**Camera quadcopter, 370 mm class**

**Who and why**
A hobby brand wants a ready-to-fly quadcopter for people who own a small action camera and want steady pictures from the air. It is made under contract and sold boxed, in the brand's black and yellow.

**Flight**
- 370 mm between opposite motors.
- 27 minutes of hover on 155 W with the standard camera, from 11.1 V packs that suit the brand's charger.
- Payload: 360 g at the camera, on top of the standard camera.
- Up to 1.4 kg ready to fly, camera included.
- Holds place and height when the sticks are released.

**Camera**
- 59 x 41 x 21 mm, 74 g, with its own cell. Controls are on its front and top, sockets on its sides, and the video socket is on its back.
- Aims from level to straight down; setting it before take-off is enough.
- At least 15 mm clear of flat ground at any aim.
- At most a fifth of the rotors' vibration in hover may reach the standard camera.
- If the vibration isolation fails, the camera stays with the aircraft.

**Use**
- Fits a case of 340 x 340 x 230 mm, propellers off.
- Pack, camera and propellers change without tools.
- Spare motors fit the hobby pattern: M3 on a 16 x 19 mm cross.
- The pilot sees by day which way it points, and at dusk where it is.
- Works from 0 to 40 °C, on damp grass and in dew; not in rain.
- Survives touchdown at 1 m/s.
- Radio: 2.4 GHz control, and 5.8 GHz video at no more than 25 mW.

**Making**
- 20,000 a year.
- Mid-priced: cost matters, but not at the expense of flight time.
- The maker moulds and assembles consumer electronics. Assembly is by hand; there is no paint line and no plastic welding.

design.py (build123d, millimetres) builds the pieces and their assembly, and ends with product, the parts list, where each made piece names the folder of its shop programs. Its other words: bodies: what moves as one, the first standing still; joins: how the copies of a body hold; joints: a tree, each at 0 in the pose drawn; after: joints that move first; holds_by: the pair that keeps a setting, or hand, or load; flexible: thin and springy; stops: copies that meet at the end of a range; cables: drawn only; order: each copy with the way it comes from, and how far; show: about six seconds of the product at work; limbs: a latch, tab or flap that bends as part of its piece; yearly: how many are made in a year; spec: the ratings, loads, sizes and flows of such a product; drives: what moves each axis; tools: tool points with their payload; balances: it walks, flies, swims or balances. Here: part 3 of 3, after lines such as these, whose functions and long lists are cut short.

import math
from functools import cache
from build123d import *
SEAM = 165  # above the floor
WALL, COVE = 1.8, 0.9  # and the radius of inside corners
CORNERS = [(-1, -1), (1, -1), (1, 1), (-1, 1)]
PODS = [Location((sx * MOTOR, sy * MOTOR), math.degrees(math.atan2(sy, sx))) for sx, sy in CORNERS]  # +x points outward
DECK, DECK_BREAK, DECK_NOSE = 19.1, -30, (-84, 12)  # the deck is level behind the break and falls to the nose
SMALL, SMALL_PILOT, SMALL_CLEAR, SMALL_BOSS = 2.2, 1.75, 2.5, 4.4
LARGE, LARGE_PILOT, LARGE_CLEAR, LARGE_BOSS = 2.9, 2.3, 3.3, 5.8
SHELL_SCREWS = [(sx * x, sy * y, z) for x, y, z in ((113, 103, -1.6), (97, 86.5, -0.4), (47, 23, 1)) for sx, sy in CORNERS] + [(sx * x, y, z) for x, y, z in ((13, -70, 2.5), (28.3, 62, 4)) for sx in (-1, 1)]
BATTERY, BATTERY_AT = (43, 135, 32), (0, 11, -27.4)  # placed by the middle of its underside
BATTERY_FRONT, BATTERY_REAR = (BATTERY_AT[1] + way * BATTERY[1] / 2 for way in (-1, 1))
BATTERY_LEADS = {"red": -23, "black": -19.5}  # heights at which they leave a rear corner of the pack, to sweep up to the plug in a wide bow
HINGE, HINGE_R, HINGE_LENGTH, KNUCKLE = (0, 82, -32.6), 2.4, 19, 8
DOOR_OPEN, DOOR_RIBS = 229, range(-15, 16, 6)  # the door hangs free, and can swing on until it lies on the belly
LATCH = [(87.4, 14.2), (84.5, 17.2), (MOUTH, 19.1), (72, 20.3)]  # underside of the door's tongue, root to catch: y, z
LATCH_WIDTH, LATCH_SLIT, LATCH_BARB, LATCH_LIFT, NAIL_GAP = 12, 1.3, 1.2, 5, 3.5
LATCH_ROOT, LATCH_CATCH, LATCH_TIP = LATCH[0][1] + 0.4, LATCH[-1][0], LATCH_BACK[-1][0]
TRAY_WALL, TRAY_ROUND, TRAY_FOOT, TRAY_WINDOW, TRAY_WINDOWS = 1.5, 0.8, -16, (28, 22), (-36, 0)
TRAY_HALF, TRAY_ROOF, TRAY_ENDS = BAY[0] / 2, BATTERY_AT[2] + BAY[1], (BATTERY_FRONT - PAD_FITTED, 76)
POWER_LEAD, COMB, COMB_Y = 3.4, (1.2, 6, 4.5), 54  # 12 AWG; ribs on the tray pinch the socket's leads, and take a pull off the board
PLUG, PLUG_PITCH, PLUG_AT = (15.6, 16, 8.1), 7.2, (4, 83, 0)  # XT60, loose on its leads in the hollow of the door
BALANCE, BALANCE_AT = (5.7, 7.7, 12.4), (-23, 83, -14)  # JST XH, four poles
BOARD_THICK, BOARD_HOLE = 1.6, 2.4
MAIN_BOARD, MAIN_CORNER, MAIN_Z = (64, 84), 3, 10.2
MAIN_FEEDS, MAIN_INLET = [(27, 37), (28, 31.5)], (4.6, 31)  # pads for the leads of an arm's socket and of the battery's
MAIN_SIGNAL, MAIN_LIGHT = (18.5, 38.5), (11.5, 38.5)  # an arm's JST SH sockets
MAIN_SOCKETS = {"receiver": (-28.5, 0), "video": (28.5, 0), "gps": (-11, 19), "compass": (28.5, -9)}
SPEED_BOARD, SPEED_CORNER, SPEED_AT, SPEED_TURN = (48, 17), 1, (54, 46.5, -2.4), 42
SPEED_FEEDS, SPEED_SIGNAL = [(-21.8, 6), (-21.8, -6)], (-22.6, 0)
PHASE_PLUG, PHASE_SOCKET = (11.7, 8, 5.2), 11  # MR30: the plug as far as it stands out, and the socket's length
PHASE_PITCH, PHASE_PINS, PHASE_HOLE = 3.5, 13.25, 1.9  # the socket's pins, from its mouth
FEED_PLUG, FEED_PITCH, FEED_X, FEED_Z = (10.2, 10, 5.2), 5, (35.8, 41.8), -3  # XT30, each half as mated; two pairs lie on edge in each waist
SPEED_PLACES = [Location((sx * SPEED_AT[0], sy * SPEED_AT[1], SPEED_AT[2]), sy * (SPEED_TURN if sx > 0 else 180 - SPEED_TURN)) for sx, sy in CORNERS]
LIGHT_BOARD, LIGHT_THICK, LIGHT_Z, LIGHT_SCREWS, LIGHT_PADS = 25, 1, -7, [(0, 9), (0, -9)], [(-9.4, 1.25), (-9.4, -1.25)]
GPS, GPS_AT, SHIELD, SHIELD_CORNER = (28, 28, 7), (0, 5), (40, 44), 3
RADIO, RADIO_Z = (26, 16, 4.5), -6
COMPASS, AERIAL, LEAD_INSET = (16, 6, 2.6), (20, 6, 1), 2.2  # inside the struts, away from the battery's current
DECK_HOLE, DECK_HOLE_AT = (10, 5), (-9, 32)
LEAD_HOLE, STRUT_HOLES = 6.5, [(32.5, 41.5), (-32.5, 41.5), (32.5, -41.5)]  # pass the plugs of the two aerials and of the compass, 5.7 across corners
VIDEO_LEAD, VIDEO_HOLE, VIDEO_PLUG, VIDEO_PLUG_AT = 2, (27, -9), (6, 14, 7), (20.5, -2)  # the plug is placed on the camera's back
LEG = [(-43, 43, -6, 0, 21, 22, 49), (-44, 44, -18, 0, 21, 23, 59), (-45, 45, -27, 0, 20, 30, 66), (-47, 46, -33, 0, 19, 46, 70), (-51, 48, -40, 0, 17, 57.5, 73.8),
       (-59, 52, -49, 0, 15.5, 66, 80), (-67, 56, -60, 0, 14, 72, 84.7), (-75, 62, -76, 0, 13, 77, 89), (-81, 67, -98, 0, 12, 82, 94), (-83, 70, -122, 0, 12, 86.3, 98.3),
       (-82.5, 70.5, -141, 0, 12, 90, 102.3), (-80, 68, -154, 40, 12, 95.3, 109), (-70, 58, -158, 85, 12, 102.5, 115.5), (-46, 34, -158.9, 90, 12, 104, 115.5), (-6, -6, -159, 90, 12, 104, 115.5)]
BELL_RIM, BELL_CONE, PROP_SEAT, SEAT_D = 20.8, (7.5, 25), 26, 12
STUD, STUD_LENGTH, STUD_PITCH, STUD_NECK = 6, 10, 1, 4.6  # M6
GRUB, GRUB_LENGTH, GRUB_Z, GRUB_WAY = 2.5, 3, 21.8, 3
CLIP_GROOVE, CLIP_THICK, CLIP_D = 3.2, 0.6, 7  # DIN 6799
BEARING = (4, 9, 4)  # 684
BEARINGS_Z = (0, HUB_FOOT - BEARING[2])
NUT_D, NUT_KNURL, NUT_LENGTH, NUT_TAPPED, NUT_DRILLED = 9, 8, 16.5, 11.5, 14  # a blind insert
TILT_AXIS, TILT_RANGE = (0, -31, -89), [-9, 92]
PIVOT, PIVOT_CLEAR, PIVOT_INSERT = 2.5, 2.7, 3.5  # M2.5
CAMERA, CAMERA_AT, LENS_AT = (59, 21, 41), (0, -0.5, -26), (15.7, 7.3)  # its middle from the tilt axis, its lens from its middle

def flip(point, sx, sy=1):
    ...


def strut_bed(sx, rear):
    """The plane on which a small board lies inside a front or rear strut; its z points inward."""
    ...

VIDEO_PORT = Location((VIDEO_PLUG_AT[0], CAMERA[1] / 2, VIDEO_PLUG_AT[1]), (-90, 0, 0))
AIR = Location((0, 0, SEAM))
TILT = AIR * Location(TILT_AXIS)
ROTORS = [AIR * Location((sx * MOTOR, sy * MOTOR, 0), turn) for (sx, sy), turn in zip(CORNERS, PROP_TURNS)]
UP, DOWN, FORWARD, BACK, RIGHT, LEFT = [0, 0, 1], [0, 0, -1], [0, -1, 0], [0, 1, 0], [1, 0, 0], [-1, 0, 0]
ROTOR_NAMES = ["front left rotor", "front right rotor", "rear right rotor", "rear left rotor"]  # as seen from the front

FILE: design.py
HANDS = [("left-hand", "clockwise", "A"), ("right-hand", "anticlockwise", "B")] * 2  # each propeller tightens as it runs
BLACK, YELLOW = "#26282a plastic", "#f6c915 plastic"
OUTRUNNER = "frameless brushless outrunner motor set 2212, 920 KV, 11.1 V, 15 A, 12 slots, 14 poles"
PACK = "lithium polymer battery 3S 11.1 V 7000 mAh 25C with pull tab, balance lead and XT60 plug"
ACTION_CAMERA = "action camera 59 x 41 x 21, 1080p, with its own 3.7 V cell"


def copies(name, count, first=1):
    return [f"{name}-{k}" for k in range(first, first + count)]


def of_motor(k):
    """The names of the copies in motor k."""
    thread, turn, lens = HANDS[k]
    names = {key: f"{piece}-{k + 1}" for key, piece in dict(base="Motor base", core="Stator core", winding="Stator winding", ring="Flux ring", magnets="Rotor magnets", shaft="Motor shaft", grub="Grub screw", clip="Circlip", putty="Balancing putty").items()}
    names |= {key: f"{piece}-{k // 2 + 1}" for key, piece in dict(bell=f"Bell {thread}", nut=f"Propeller nut {thread}", propeller=f"Propeller {turn}", lens=f"Lens {lens}").items()}
    return names | dict(inner=copies("Bearing inner ring", 2, 2 * k + 1), outer=copies("Bearing outer ring", 2, 2 * k + 1))


def made(folder, material, finish=BLACK, **more):
    return {"folder": folder, "material": material, "finish": finish, **more}


def unit(name, material, finish, grams):
    return {"bought": name, "material": material, "finish": finish, "grams": grams}


def step(names, way=None, travel=60, **more):
    return {"put": [names] if isinstance(names, str) else names, **({"from": list(way), "travel": travel} if way else {}), **more}


def spot(place, *point):
    return (place * Location(point)).position


def motor_steps(k):
    m, radial = of_motor(k), spot(ROTORS[k], 1, 0, 0) - ROTORS[k].position
    return [
        {"group": f"bell {k + 1}", "steps": [step(m["bell"]), step(m["shaft"], DOWN, 20), step(m["grub"], radial, 20), step(m["ring"], DOWN, 30), step(m["magnets"], DOWN, 30), step(m["putty"], in_place="poured")]},
        {"group": f"motor {k + 1}", "steps": [step(m["base"]), step([m["outer"][0], m["inner"][0]], DOWN, 10), step([m["outer"][1], m["inner"][1]], UP, 10), step([m["core"], m["winding"]], UP, 20),
                                              step(f"@bell {k + 1}", UP, 30), step(m["clip"], -radial, 20)]},
        {"group": f"propeller {k + 1}", "steps": [step(m["nut"]), step(m["propeller"], UP, 20)]},
    ]


def lead(d, colour, points, end="frame"):
    """A cable through points of the airframe."""
    points = [Vector(p) + Vector(0, 0, SEAM) for p in points]
    ways = [(b - a).normalized() for a, b in zip(points, points[1:])]
    ways = [ways[0], *((a + b).normalized() for a, b in zip(ways, ways[1:])), ways[-1]]
    bodies = ["frame"] * (len(points) - 1) + [end]
    return {"d": d, "finish": f"{colour} rubber", "through": [[body, [round(v, 2) for v in p], [round(v, 3) for v in w]] for body, p, w in zip(bodies, points, ways)]}


def arm_leads(sx, sy):
    """Supply and signal to one speed controller, three phases on to its motor, and two wires from the main board to its light."""
    board = lambda x, y, z: flip(tuple(spot(SPEED_PLACES[2], x, y, BOARD_THICK + z)), sx, sy)
    arm = lambda x, y, z: flip(tuple(spot(PODS[2], x, y, z)), sx, sy)
    at = lambda x, y, z: Vector(sx * x, sy * y, z)
    colours, out, top = ("red", "black")[::sx * sy], [], MAIN_Z + BOARD_THICK
    feed, end, under = FEED_X[sy > 0], FEED_PLUG[1], -BOARD_THICK
    for colour, (x, y), pad, side in zip(colours, MAIN_FEEDS[::-1], SPEED_FEEDS, (-1, 1)):  # the socket's leads come from the board's far end
        way = -1 if colour == "red" else 1  # plus lies at the plug's flat side
        z = FEED_Z + way * FEED_PITCH / 2
        out.append(lead(2, colour, [at(x, -y, MAIN_Z), at(x + 1.5 + side, 1.5 - y, 5.5), at((feed + 30) / 2 + 1.2 * side, -25.5, 3.6 + way), at(feed + side / 2, -17, z + 3), at(feed, -end, z)]))
        out.append(lead(2, colour, [board(*pad, under), board(pad[0] - 2, pad[1] - 1, under - 4), at((feed + 38) / 2 + 1.3 * side, 20, z - 2.5), at(feed, end, z)]))
    x, y = MAIN_SIGNAL
    out.append(lead(1.4, "white", [at(x, y + 2, top + 1.5), at(x + 4, y + 6, top + 1), at(x + 12, y + 6.5, 9), board(SPEED_SIGNAL[0] - 1, 7, 6), board(SPEED_SIGNAL[0] - 0.6, 1.5, 3.5), board(*SPEED_SIGNAL, 0)]))
    plug, middle = SPEED_BOARD[0] / 2 + PHASE_PLUG[1], PHASE_PLUG[2] / 2
    for colour, k, (across, z) in zip(("red", "yellow", "black"), (-1, 0, 1), ((-11.6, 2.5), (-10.4, 3.7), (-3.6, 2.5))):
        out.append(lead(1.5, colour, [board(plug, k * PHASE_PITCH, middle), arm(-74, (across - 8 + k * PHASE_PITCH) / 2, z), arm(-58, across, z), arm(-31, across + 0.3, z), arm(-19, 2.4 * k - 4.5, 2.4), arm(-9, 2 * k, 3.4)]))
    x, y = MAIN_LIGHT
    for colour, way, pad in zip(colours, (1, -1), LIGHT_PADS):  # plus lies on pin 1 of the socket, and the pair makes half a twist behind its plug
        s, z = way / 2, 4.4 - way / 2
        out.append(lead(0.9, colour, [at(x + s, y + 2, top + 1.5), at(x + 4, y + 8, top + 1.2 + 0.7 * way), at(28, y + 10 + s, 11.5), board(-7, 5 + s, 9), board(10, 1.5 + s, 7.5), board(plug - 2, s, 6.6),
                                      arm(-58, s / 2 - 4.2, z), arm(-34, s / 2 - 4, z), arm(-22, s - 1.4, z - 1), arm(-14.2, pad[1] + 0.3, 1), arm(-11.6, pad[1], -2.5), arm(*pad, LIGHT_Z)]))
    return out


def down_strut(hole, length):
    """From a hole in the belly down the channel of the nearest strut, to a board of that length."""
    (x, y), sx, rear = hole, math.copysign(1, hole[0]), hole[1] > 0
    root = [(x + sx * 5.5, y - 0.5, -31)] if rear else [(x + 3, y - 4, -30.5), (x + 13, y - 9, -33.5)]
    board = strut_bed(sx, rear).from_local_coords((2 - length / 2, 0, 1.4))
    return [(x, y, -20), (x + sx * 0.4, y, -25.5), *root, *[(sx * (row[5] + LEAD_INSET), row[rear], row[2]) for row in LEG[4:9]], board]

def body_leads():
    top, tray, middle = MAIN_Z + BOARD_THICK, TRAY_ROOF + TRAY_WALL + POWER_LEAD / 2 + 0.1, PLUG_AT[1] + PLUG[2] / 2
    radio_x, radio_top, out = TRAY_HALF + TRAY_WALL + RADIO[2], RADIO_Z + RADIO[1] / 2, []
    for colour, sx, slack, bow in (("red", 1, [(-2, 66, tray), (-14, 71, tray), (-20, 78, tray), (-19.5, 84.5, 6.5)], [(18.5, 87.5, 1.5), (22.5, 88.5, -4), (22, 90.5, -12), (21.5, 85.5, -21)]),
                                   ("black", -1, [(-11, 64.5, tray), (-21, 68.5, tray), (-24.5, 77, tray), (-25, 84, 3), (-20, 87, -2.6)], [(16.5, 86.5, -4.5), (20, 85, -6.5), (22.5, 83, -10), (23, 80.5, -14.5)])):
        x, z = sx * MAIN_INLET[0], PLUG_AT[2] + sx * PLUG_PITCH / 2  # the slack lets the socket come 30 mm out of the mouth
        out.append(lead(POWER_LEAD, colour, [(x, MAIN_INLET[1], top + 1.8), (x, MAIN_BOARD[1] / 2, top + 2), (x, COMB_Y - 4, tray + 0.3), (x, COMB_Y, tray), (x - 0.4, COMB_Y + 5, tray), *slack, (PLUG_AT[0] - PLUG[1], middle, z)]))
        out.append(lead(POWER_LEAD, colour, [(PLUG_AT[0] + PLUG[1] / 2, middle, z), *bow, (BATTERY[0] / 2 - 1, BATTERY_REAR - 1, BATTERY_LEADS[colour])]))
    x, y, z = BALANCE_AT
    out.append(lead(2.4, "white", [(x + 6, BATTERY_REAR, 0), (x + 1, y - 1, -2), (x, y, z + BALANCE[2] / 2 + 2), (x, y, z + BALANCE[2] / 2 - 1)]))  # balance lead
    for sx, socket, hole, colours in ((1, "video", STRUT_HOLES[0], ("red", "black", "yellow")), (-1, "receiver", STRUT_HOLES[1], ("red", "black", "yellow", "white"))):
        for k, colour in enumerate(colours):
            y = sx * (k - (len(colours) - 1) / 2)
            out.append(lead(0.9, colour, [(MAIN_SOCKETS[socket][0] + sx * 2, y, top + 1.5), (sx * 35, y, top), (sx * 34.5, y, 7.5), (sx * 28, y, 5.5), (sx * (radio_x - 3.6), y, radio_top)]))
        out.append(lead(1.2, "black", [(sx * radio_x, 6, RADIO_Z), (sx * 31, 9, -9), (sx * 33.5, 16, -13), (sx * 34, 25, -13.5), (sx * 33, 36, -14), *down_strut(hole, AERIAL[0])]))
    (x, y), (a, b), loop = MAIN_SOCKETS["gps"], DECK_HOLE_AT, DECK - WALL - 1.2  # the loop lets the upper shell be lifted and unplugged
    out.append(lead(1.6, "white", [(a + 4, GPS_AT[1] + GPS[1] / 2, DECK + 2.6), (a + 4, b - 5, DECK + 3.4), (a, b, DECK - 0.7), (a - 6, b + 1, loop), (-22, 24, loop), (-19, 11, loop), (8, 8, loop), (14, 17, loop),
                                   (5, 25, loop - 0.4), (x + 4, y + 8, top + 2), (x, y + 2, top + 1.5)]))
    x, y = MAIN_SOCKETS["compass"]
    out.append(lead(1.4, "white", [(x + 2, y, top + 1.5), (35, y, top), (34, y - 1, 6), (31, y - 2, 1), (31, y - 3, -8), (33.5, -17, -13), (34, -26, -13.5), (33, -36, -14), *down_strut(STRUT_HOLES[2], COMPASS[0])]))
    (x, y), plug = VIDEO_HOLE, spot(Location(TILT_AXIS) * Location(CAMERA_AT) * VIDEO_PORT, 0, -VIDEO_PLUG[1] / 2, VIDEO_PLUG[2] - 2.5)
    out.append(lead(VIDEO_LEAD, "black", [(26, y, RADIO_Z - RADIO[1] / 2), (x, y, -20), (x, y, -27), (x, y, -32), (30, -17.5, -38.5), (29, -21.5, -47), (22, -20, -60), (21.8, -16, -75), (27.3, -13, -86), (27, -13, -97), plug + Vector(0.5, 0, 4), plug], "cradle"))
    return out


MOTOR_COPIES = [of_motor(k) for k in range(4)]
INLAYS = ["Nose band-1", "Front inlay right-1", "Front inlay left-1", "Rear inlay right-1", "Rear inlay left-1"]
CAMERA_PARTS = ["Camera body-1", "Camera face-1", "Camera display-1", "Camera button-1", "Camera shutter-1", "Camera lamp-1", "Camera lamp-2", "Camera lens-1"]
DOOR_COPIES = ["Battery door-1", "Battery pad-2"]
STUD_THREAD = {"male": True, "d": STUD, "pitch": STUD_PITCH, "from": [0, 0, PROP_SEAT + 2], "to": [0, 0, PROP_SEAT + STUD_LENGTH]}
NUT_THREAD = {"male": False, "d": STUD, "pitch": STUD_PITCH, "from": [0, 0, 0], "to": [0, 0, NUT_TAPPED]}

product = {
    "name": "Camera quadcopter, 370 mm",
    "yearly": 20000,
    "pieces": {
        "Lower shell": made("lower_shell", "PC-ABS"),
        "Upper shell": made("upper_shell", "PC-ABS"),
        "Canopy": made("canopy", "PC", "#3a3d40 plastic"),
        "Nose band": made("nose_band", "PC", "#bba92f plastic"),
        "Front inlay right": made("front_inlay_right", "ASA", YELLOW),
        "Front inlay left": made("front_inlay_left", "ASA", YELLOW),
        "Rear inlay right": made("rear_inlay_right", "ASA", YELLOW),
        "Rear inlay left": made("rear_inlay_left", "ASA", YELLOW),
        "Lens A": made("lens_a", "PC", "clear"),
        "Lens B": made("lens_b", "PC", "clear"),
        "Leg right": made("leg_right", "PA6"),
        "Leg left": made("leg_left", "PA6"),
        "Battery tray": made("battery_tray", "PC-ABS V0"),
        "Battery door": made("battery_door", "PC-ABS"),
        "Battery pad": made("battery_pad", "foam", "black foam"),
        "Main board": made("main_board", "FR4", "green"),
        "Speed controller": made("speed_controller", "FR4", "green"),
        "Light board": made("light_board", "FR4", "white"),
        "Cover sheet": made("cover_sheet", "PET", "white plastic"),
        "Shield foil": made("shield_foil", "copper", "copper"),
        "Motor base": made("motor_base", "aluminium 6061-T6", "aluminium"),
        "Motor plate": made("motor_plate", "galvanised steel DX51D", "zinc steel"),
        "Bell left-hand": made("bell_left_hand", "aluminium 6061-T6", "chrome", threads=[STUD_THREAD]),
        "Bell right-hand": made("bell_right_hand", "aluminium 6061-T6", "chrome", threads=[STUD_THREAD]),
        "Flux ring": made("flux_ring", "mild steel S235", "chrome"),
        "Motor shaft": made("motor_shaft", "stainless steel 420", "stainless steel"),
        "Propeller clockwise": made("propeller_cw", "PA6-GF30", "#55585a plastic"),
        "Propeller anticlockwise": made("propeller_ccw", "PA6-GF30", "#55585a plastic"),
        "Propeller nut left-hand": made("propeller_nut_left_hand", "brass C360", "brass", threads=[NUT_THREAD]),
        "Propeller nut right-hand": made("propeller_nut_right_hand", "brass C360", "brass", threads=[NUT_THREAD]),
        "Upper damper plate": made("upper_plate", "PA6-GF30"),
        "Lower damper plate": made("lower_plate", "PA6-GF30"),
        "Damper": made("damper", "silicone", "black rubber"),
        "Safety pin": made("safety_pin", "PA6"),
        "Hanger": made("hanger", "PA6-GF30"),
        "Friction washer": made("friction_washer", "rubber EPDM", "black rubber"),
        "Pivot bush": made("pivot_bush", "brass C360", "#3a3d40 nickel"),
        "Strap pad": made("strap_pad", "foam", "black foam"),
        "Camera frame": made("camera_frame", "PC"),
        "Camera strap": made("camera_strap", "PC"),
        "Stator core": unit(OUTRUNNER, "electrical steel", "dark green paint", 13),
        "Stator winding": unit(OUTRUNNER, "copper", "copper", 9),
        "Rotor magnets": unit(OUTRUNNER, "neodymium", "nickel", 9),
        "Balancing putty": unit("two-part epoxy balancing putty for rotors", "epoxy", "blue plastic", 0.04),
        "Bearing outer ring": {"bought": "BEARING 684"},
        "Bearing inner ring": {"bought": "BEARING 684"},
        "Battery": unit(PACK, "pouch cells in a sleeve", "#1c3f78 plastic", 380),
        "Battery plug": unit("XT60 plug, 60 A, on the battery's leads", "PA6", "yellow plastic", 4),
        "Balance plug": unit("JST XH plug, four poles, on the battery's balance lead", "PA6", "white plastic", 0.5),
        "Power socket": unit("XT60 socket, 60 A", "PA6", "yellow plastic", 4),
        "Feed plug": unit("XT30 plug, 30 A, on a speed controller's leads", "PA6", "yellow plastic", 0.9),
        "Feed socket": unit("XT30 socket, 30 A, on the main board's leads", "PA6", "yellow plastic", 0.9),
        "Phase socket": unit("MR30PW board socket, three poles, 30 A", "PA6 with gilt brass pins", "yellow plastic", 1.2),
        "Phase plug": unit("MR30 plug, three poles, 30 A, on a winding's leads", "PA6", "yellow plastic", 1),
        "GPS module": unit("GPS module 28 x 28 with ceramic patch aerial, 5 V", "ceramic on FR4", "#d9c7a8 plastic", 14),
        "Compass module": unit("three-axis compass module, I2C, 3.3 V", "FR4", "black plastic", 0.4),
        "Video sender": unit("5.8 GHz video transmitter module, 25 mW, 5 V", "FR4 with shield can", "nickel", 6),
        "Receiver": unit("2.4 GHz receiver module with telemetry, 5 V", "FR4 with shield can", "nickel", 4),
        "Aerial": unit("printed dipole aerial 20 x 6 on 1.13 coaxial lead", "FR4", "black plastic", 0.3),  # one is tuned to 2.4 GHz and one to 5.8
        "Video plug": unit("action camera's video plug, moulded on its lead", "PVC", "black plastic", 1),
        "Grommet": {**unit("rubber grommet for a 5 mm hole, 5 x 3, 1.5 mm panel", "rubber", "black rubber", 0.19), "flexible": True},
        "Cable tie": unit("nylon cable tie 2.5 wide, 80 N, drawn round a 2 mm lead", "pa66", "black plastic", 0.1),
        "Camera body": unit(ACTION_CAMERA, "PC", "#1e2021 plastic", 69),
        "Camera face": unit(ACTION_CAMERA, "PC", "#d4d5d6 plastic", 4),
        "Camera display": unit(ACTION_CAMERA, "glass", "#93a585 plastic", 0.6),
        "Camera button": unit(ACTION_CAMERA, "PC", "#d4d5d6 plastic", 0.13),
        "Camera shutter": unit(ACTION_CAMERA, "PC", "#1e2021 plastic", 0.07),
        "Camera lamp": unit(ACTION_CAMERA, "PC", "#85888a plastic", 0.02),
        "Camera lens": unit(ACTION_CAMERA, "glass", "#151a2b plastic", 0.4),
        **{name: {"bought": f"TAPPING {SMALL}x9.5"} for name in ("Shell screw", "Canopy screw", "Tray screw")},
        **{name: {"bought": f"TAPPING {SMALL}x6.5"} for name in ("Board screw", "Controller screw", "Light screw")},
        **{name: {"bought": f"TAPPING {LARGE}x9.5"} for name in ("Leg screw", "Mount screw")},
        "Motor screw": {"bought": "ISO7380 M3x6"},
        "Safety washer": {"bought": "large or penny washer ISO7093 M3.5, 11 x 0.8, zinc steel", "material": "steel", "finish": "blackened steel", "grams": 0.53},
        "Grub screw": {"bought": f"ISO4026 M{GRUB}x{GRUB_LENGTH}"},
        "Circlip": {"bought": f"DIN6799 {CLIP_GROOVE}"},
        "Hinge screw": {"bought": f"TAPPING {SMALL}x{HINGE_LENGTH}"},
        "Hanger screw": {"bought": f"ISO7380 M{PIVOT}x10", "finish": "blackened steel"},
        "Hanger nut": {"bought": f"ISO10511 M{PIVOT}"},
        "Pivot screw": {"bought": f"ISO7380 M{PIVOT}x8", "finish": "blackened steel"},
        "Pivot insert": {"bought": f"INSERT M{PIVOT}x4"},
    },
    "bodies": {
        "frame": ["Lower shell-1"],
        **{name: [m[key] for key in ("bell", "ring", "magnets", "shaft", "grub", "clip", "putty", "nut", "propeller")] + m["inner"] for name, m in zip(ROTOR_NAMES, MOTOR_COPIES)},
        "cradle": ["Camera frame-1", "Camera strap-1", "Strap pad-1", "Video plug-1", *CAMERA_PARTS],
        "door": DOOR_COPIES,
    },
    "joins": [
        *([name, "Upper shell-1", "glue"] for name in INLAYS),
        *([name, "Battery tray-1", "glue"] for name in ("Battery pad-1", "Video sender-1", "Receiver-1")),
        ["Battery pad-2", "Battery door-1", "glue"],
        ["Shield foil-1", "Upper shell-1", "glue"],
        ["GPS module-1", "Shield foil-1", "glue"],
        ["Strap pad-1", "Camera strap-1", "glue"],
        *([f"Cover sheet-{k}", f"Light board-{k}", "glue"] for k in (1, 2, 3, 4)),
        *([f"Friction washer-{k}", f"Hanger-{k}", "glue"] for k in (1, 2)),
        # Bonded on their beds; spots of the same glue hold their leads to the struts' ribs
        *([name, leg, "glue"] for name, leg in (("Compass module-1", "Leg right-1"), ("Aerial-1", "Leg right-1"), ("Aerial-2", "Leg left-1"))),
        # A spot of silicone keeps each feed socket on its rib, so that it can't rattle
        *([f"Feed socket-{k}", "Lower shell-1", "glue"] for k in (1, 2, 3, 4)),
        *([f"Phase socket-{k}", f"Speed controller-{k}", "solder"] for k in (1, 2, 3, 4)),
        # Plugs are held by their sprung contacts, and come off by hand
        ["Battery plug-1", "Power socket-1", "press"],
        *([f"{kind} plug-{k}", f"{kind} socket-{k}", "press"] for kind in ("Feed", "Phase") for k in (1, 2, 3, 4)),
        ["Video plug-1", "Camera body-1", "press"],
        # The camera's parts are fixed to each other as it is sold
        *([name, "Camera body-1", "glue"] for name in CAMERA_PARTS[1:]),
        # The knurled inserts are melted in
        *([f"Pivot insert-{k}", f"Hanger-{k}", "press"] for k in (1, 2)),
        *([f"Pivot screw-{k}", f"Pivot insert-{k}", "glue"] for k in (1, 2)),
        *([name, m["base"], "glue"] for k, m in enumerate(MOTOR_COPIES) for name in copies("Motor screw", 4, 4 * k + 1)),
        *([m["grub"], m["bell"], "glue"] for m in MOTOR_COPIES),
        # Rubber is squeezed through its hole and springs out behind it
        *([damper_copy, plate, "snap"] for damper_copy in copies("Damper", 4) for plate in ("Upper damper plate-1", "Lower damper plate-1")),
        ["Grommet-1", "Lower shell-1", "snap"],
        ["Camera strap-1", "Camera frame-1", "snap"],
        *(join for k in (1, 2) for join in ([f"Safety pin-{k}", f"Damper-{k + 2}", "press"], [f"Safety washer-{k}", f"Safety pin-{k}", "snap"])),
        *(join for m in MOTOR_COPIES for join in (
            [m["core"], m["base"], "glue"], [m["magnets"], m["ring"], "glue"], [m["bell"], m["ring"], "glue"], [m["propeller"], m["nut"], "overmould"], [m["lens"], "Lower shell-1", "snap"],
            [m["putty"], m["bell"], "glue"], [m["shaft"], m["bell"], "press"], *([name, m["base"], "press"] for name in m["outer"]))),
    ],
    "joints": [
        *({"name": name, "type": "hinge", "on": "frame", "moves": name, "at": spot(place, 0, 0, BEARINGS_Z[1] + BEARING[2] / 2), "axis": UP} for name, place in zip(ROTOR_NAMES, ROTORS)),
        {"name": "camera tilt", "type": "hinge", "on": "frame", "moves": "cradle", "at": TILT.position, "axis": RIGHT, "range": TILT_RANGE, "holds_by": ["Friction washer-1", "Camera frame-1"]},
        {"name": "door", "type": "hinge", "on": "frame", "moves": "door", "at": spot(AIR, *HINGE), "axis": LEFT, "range": [0, DOOR_OPEN], "after": {"latch": LATCH_LIFT}, "holds_by": "hand"},
    ],
    "limbs": [{"name": "latch", "of": "Battery door-1", "box": [[-(LATCH_WIDTH + LATCH_SLIT) / 2, LATCH_TIP - 1, LATCH_ROOT + 0.3], [(LATCH_WIDTH + LATCH_SLIT) / 2, LATCH[0][0] + 4, LATCH[-1][1] + 3]],
               "at": spot(AIR, 0, LATCH[0][0] + 1, LATCH_ROOT + 0.3), "axis": LEFT, "range": [0, LATCH_LIFT]}],
    "stops": [*({"joint": "camera tilt", "at": end, "between": ["Camera frame-1", "Hanger-1"]} for end in TILT_RANGE), {"joint": "door", "at": DOOR_OPEN, "between": ["Battery door-1", "Lower shell-1"]}],
    # 920 rpm a volt is 0.0104 N m an ampere, less 0.5 A idle: 7.2 A lasting, 15 A at the controller's limit, which is the motor's rating.
    # A propeller lifts 3 N at 5300 rpm and 0.04 N m (hover, 4.3 A), and 6.7 N at 8000 rpm and 0.09 N m; full throttle on a full pack draws 12.7 A.
    "drives": [{"joint": name, "by": [m["core"], m["magnets"]], "rated": 0.07, "peak": 0.15, "speed": 48000} for name, m in zip(ROTOR_NAMES, MOTOR_COPIES)],
    "tools": [{"on": "Camera frame-1", "at": spot(TILT, *CAMERA_AT), "payload_kg": 0.36}],
    "balances": True,
    # Battery rail, 11.1 V, 11 to 14 A in hover, 51 A at full throttle and 60 A at the controllers' limit: battery, XT60, 12 AWG to the main board's planes; for each arm a 20 A fuse, 18 AWG and an XT30.
    #   A flight pack has no cut-out, which would drop the aircraft: the processor watches its voltage and lands, and the charger guards each cell by the balance lead.
    #   Disarmed on a low pack, the processor warns, switches lights and modules off and sleeps with the controllers; the pack is unplugged after the flight.
    #   Plugging in switches on; disarming from the transmitter stops the rotors. There is no stop button and no brake.
    # Each motor: three 20 AWG phases and an MR30 plug to its 20 A controller, which reads back EMF in place of an encoder, limits to 15 A by a shunt, and stops a blocked rotor.
    #   A three-core lead with a JST SH plug brings each controller its throttle signal and ground, and takes its report back.
    # 5 V rail, 1.5 A, from the main board's converter behind a 2 A fuse: three current-limited switches feed the four lights, the video sender, and GPS with receiver, each on a JST SH plug.
    # 3.3 V rail, 0.3 A, from the main board's regulator: processor, gyroscope, barometer and the compass lead.
    # The aerials' leads run down the rear struts and the compass lead down a front one; all three pass the belly with their plugs on.
    # The video lead comes with its grommet on, and its inner plug passes the grommet's hole; it is tied behind it, and crosses dampers and tilt axis slack.
    # Every lead is soldered to its board on the bench, and only plugged in the aircraft.
    "cables": [*(cable for corner in CORNERS for cable in arm_leads(*corner)), *body_leads()],
    "order": [
        *(group for k in range(4) for group in motor_steps(k)),
        step("Lower shell-1"),
        *(step(f"@motor {k}", UP, 30) for k in (1, 2, 3, 4)),
        step(copies("Motor plate", 4), DOWN, 20),
        step(copies("Motor screw", 16), DOWN, 20),
        step(copies("Cover sheet", 4), DOWN, 20),
        step(copies("Light board", 4), DOWN, 20),
        step(copies("Light screw", 8), DOWN, 20),
        step("Grommet-1", DOWN, 10),
        *({"group": f"controller {k}", "steps": [step(f"Speed controller-{k}"), step(f"Phase socket-{k}", UP, 10)]} for k in (1, 2, 3, 4)),
        *(step(f"@controller {k}", UP, 20) for k in (1, 2, 3, 4)),
        step(copies("Controller screw", 4), UP, 20),
        *(step(f"Phase plug-{k}", spot(place, 1, 0, 0) - place.position, 6) for k, place in enumerate(SPEED_PLACES, 1)),
        {"group": "right leg", "steps": [step("Leg right-1"), step(["Aerial-1", "Compass module-1"], LEFT, 10)]},
        {"group": "left leg", "steps": [step("Leg left-1"), step("Aerial-2", RIGHT, 10)]},
        *(step(f"@{side} leg", DOWN, 40) for side in ("right", "left")),
        step(copies("Leg screw", 8), DOWN, 12),
        {"group": "tray", "steps": [step("Battery tray-1"), step("Battery pad-1", DOWN, 30), step("Video sender-1", RIGHT, 20), step("Receiver-1", LEFT, 20),
                                    step("Main board-1", UP, 20), step(copies("Board screw", 4), UP, 20)]},
        step("@tray", UP, 40),
        step(copies("Tray screw", 4), DOWN, 45),
        *({"group": f"feed {k}", "steps": [step(f"Feed socket-{k}"), step(f"Feed plug-{k}", [0, sy, 0], 8)]} for k, (sx, sy) in enumerate(CORNERS, 1)),
        *(step(f"@feed {k}", UP, 25) for k in (1, 2, 3, 4)),
        step("Cable tie-1", in_place="tied"),
        {"group": "top", "steps": [step("Upper shell-1"), step(INLAYS, UP, 30), step("Shield foil-1", UP, 20), step("GPS module-1", UP, 20), step("Canopy-1", UP, 30), step(copies("Canopy screw", 2), DOWN, 35)]},
        step("@top", UP, 50),
        step(copies("Shell screw", len(SHELL_SCREWS)), DOWN, 50),
        step([m["lens"] for m in MOTOR_COPIES], DOWN, 15),
        {"group": "padded door", "steps": [step("Battery door-1"), step("Battery pad-2", FORWARD, 15)]},
        step("@padded door", BACK, 30),
        step("Hinge screw-1", RIGHT, 30),
        step("Battery-1", BACK, 150, aside=dict.fromkeys(DOOR_COPIES, [0, 30, -60])),
        {"group": "power plugs", "steps": [step("Power socket-1"), step("Battery plug-1", RIGHT, 12)]},
        *(step(name, BACK, 25, aside=dict.fromkeys(DOOR_COPIES, [0, 50, 0])) for name in ("@power plugs", "Balance plug-1")),
        {"group": "damper plate", "steps": [step("Upper damper plate-1"), step(copies("Damper", 4), DOWN, 15), step(copies("Safety pin", 2), UP, 32)]},
        step("@damper plate", DOWN, 20),
        step(copies("Mount screw", 4), DOWN, 25),
        *({"group": f"hanger {k}", "steps": [step(f"Hanger-{k}"), step(f"Pivot insert-{k}", way, 10), step(f"Friction washer-{k}", way, 10)]} for k, way in ((1, RIGHT), (2, LEFT))),
        {"group": "cradle", "steps": [step("Lower damper plate-1"), step("@hanger 1", RIGHT, 30), step("@hanger 2", LEFT, 30), step(copies("Hanger nut", 2), UP, 20), step("Hanger screw-1", RIGHT, 20), step("Hanger screw-2", LEFT, 20),
                                      step("Camera frame-1", DOWN, 15), step("Pivot bush-1", RIGHT, 12), step("Pivot bush-2", LEFT, 12), step("Pivot screw-1", RIGHT, 12), step("Pivot screw-2", LEFT, 12)]},
        step("@cradle", DOWN, 15),
        step(copies("Safety washer", 2), DOWN, 8),
        step(CAMERA_PARTS, FORWARD, 30),
        {"group": "strap", "steps": [step("Camera strap-1"), step("Strap pad-1", BACK, 30)]},
        step("@strap", FORWARD, 40),
        step("Video plug-1", BACK, 15),
        *(step(f"@propeller {k}", UP, 20) for k in (1, 2, 3, 4)),
    ],
    "show": [
        {"move": {name: way * 720 for name, way in zip(ROTOR_NAMES, (-1, 1, -1, 1))}, "seconds": 1.5, "steady": True, "light": True},
        {"move": {"camera tilt": 80, **{name: way * 2520 for name, way in zip(ROTOR_NAMES, (-1, 1, -1, 1))}}, "seconds": 2.5, "steady": True},
        {"move": {"camera tilt": 0, **{name: way * 3960 for name, way in zip(ROTOR_NAMES, (-1, 1, -1, 1))}}, "seconds": 2, "steady": True},
    ],
    "spec": {"grams": 1190, "volts": 11.1, "watts": 155, "run_hours": 0.45},
}
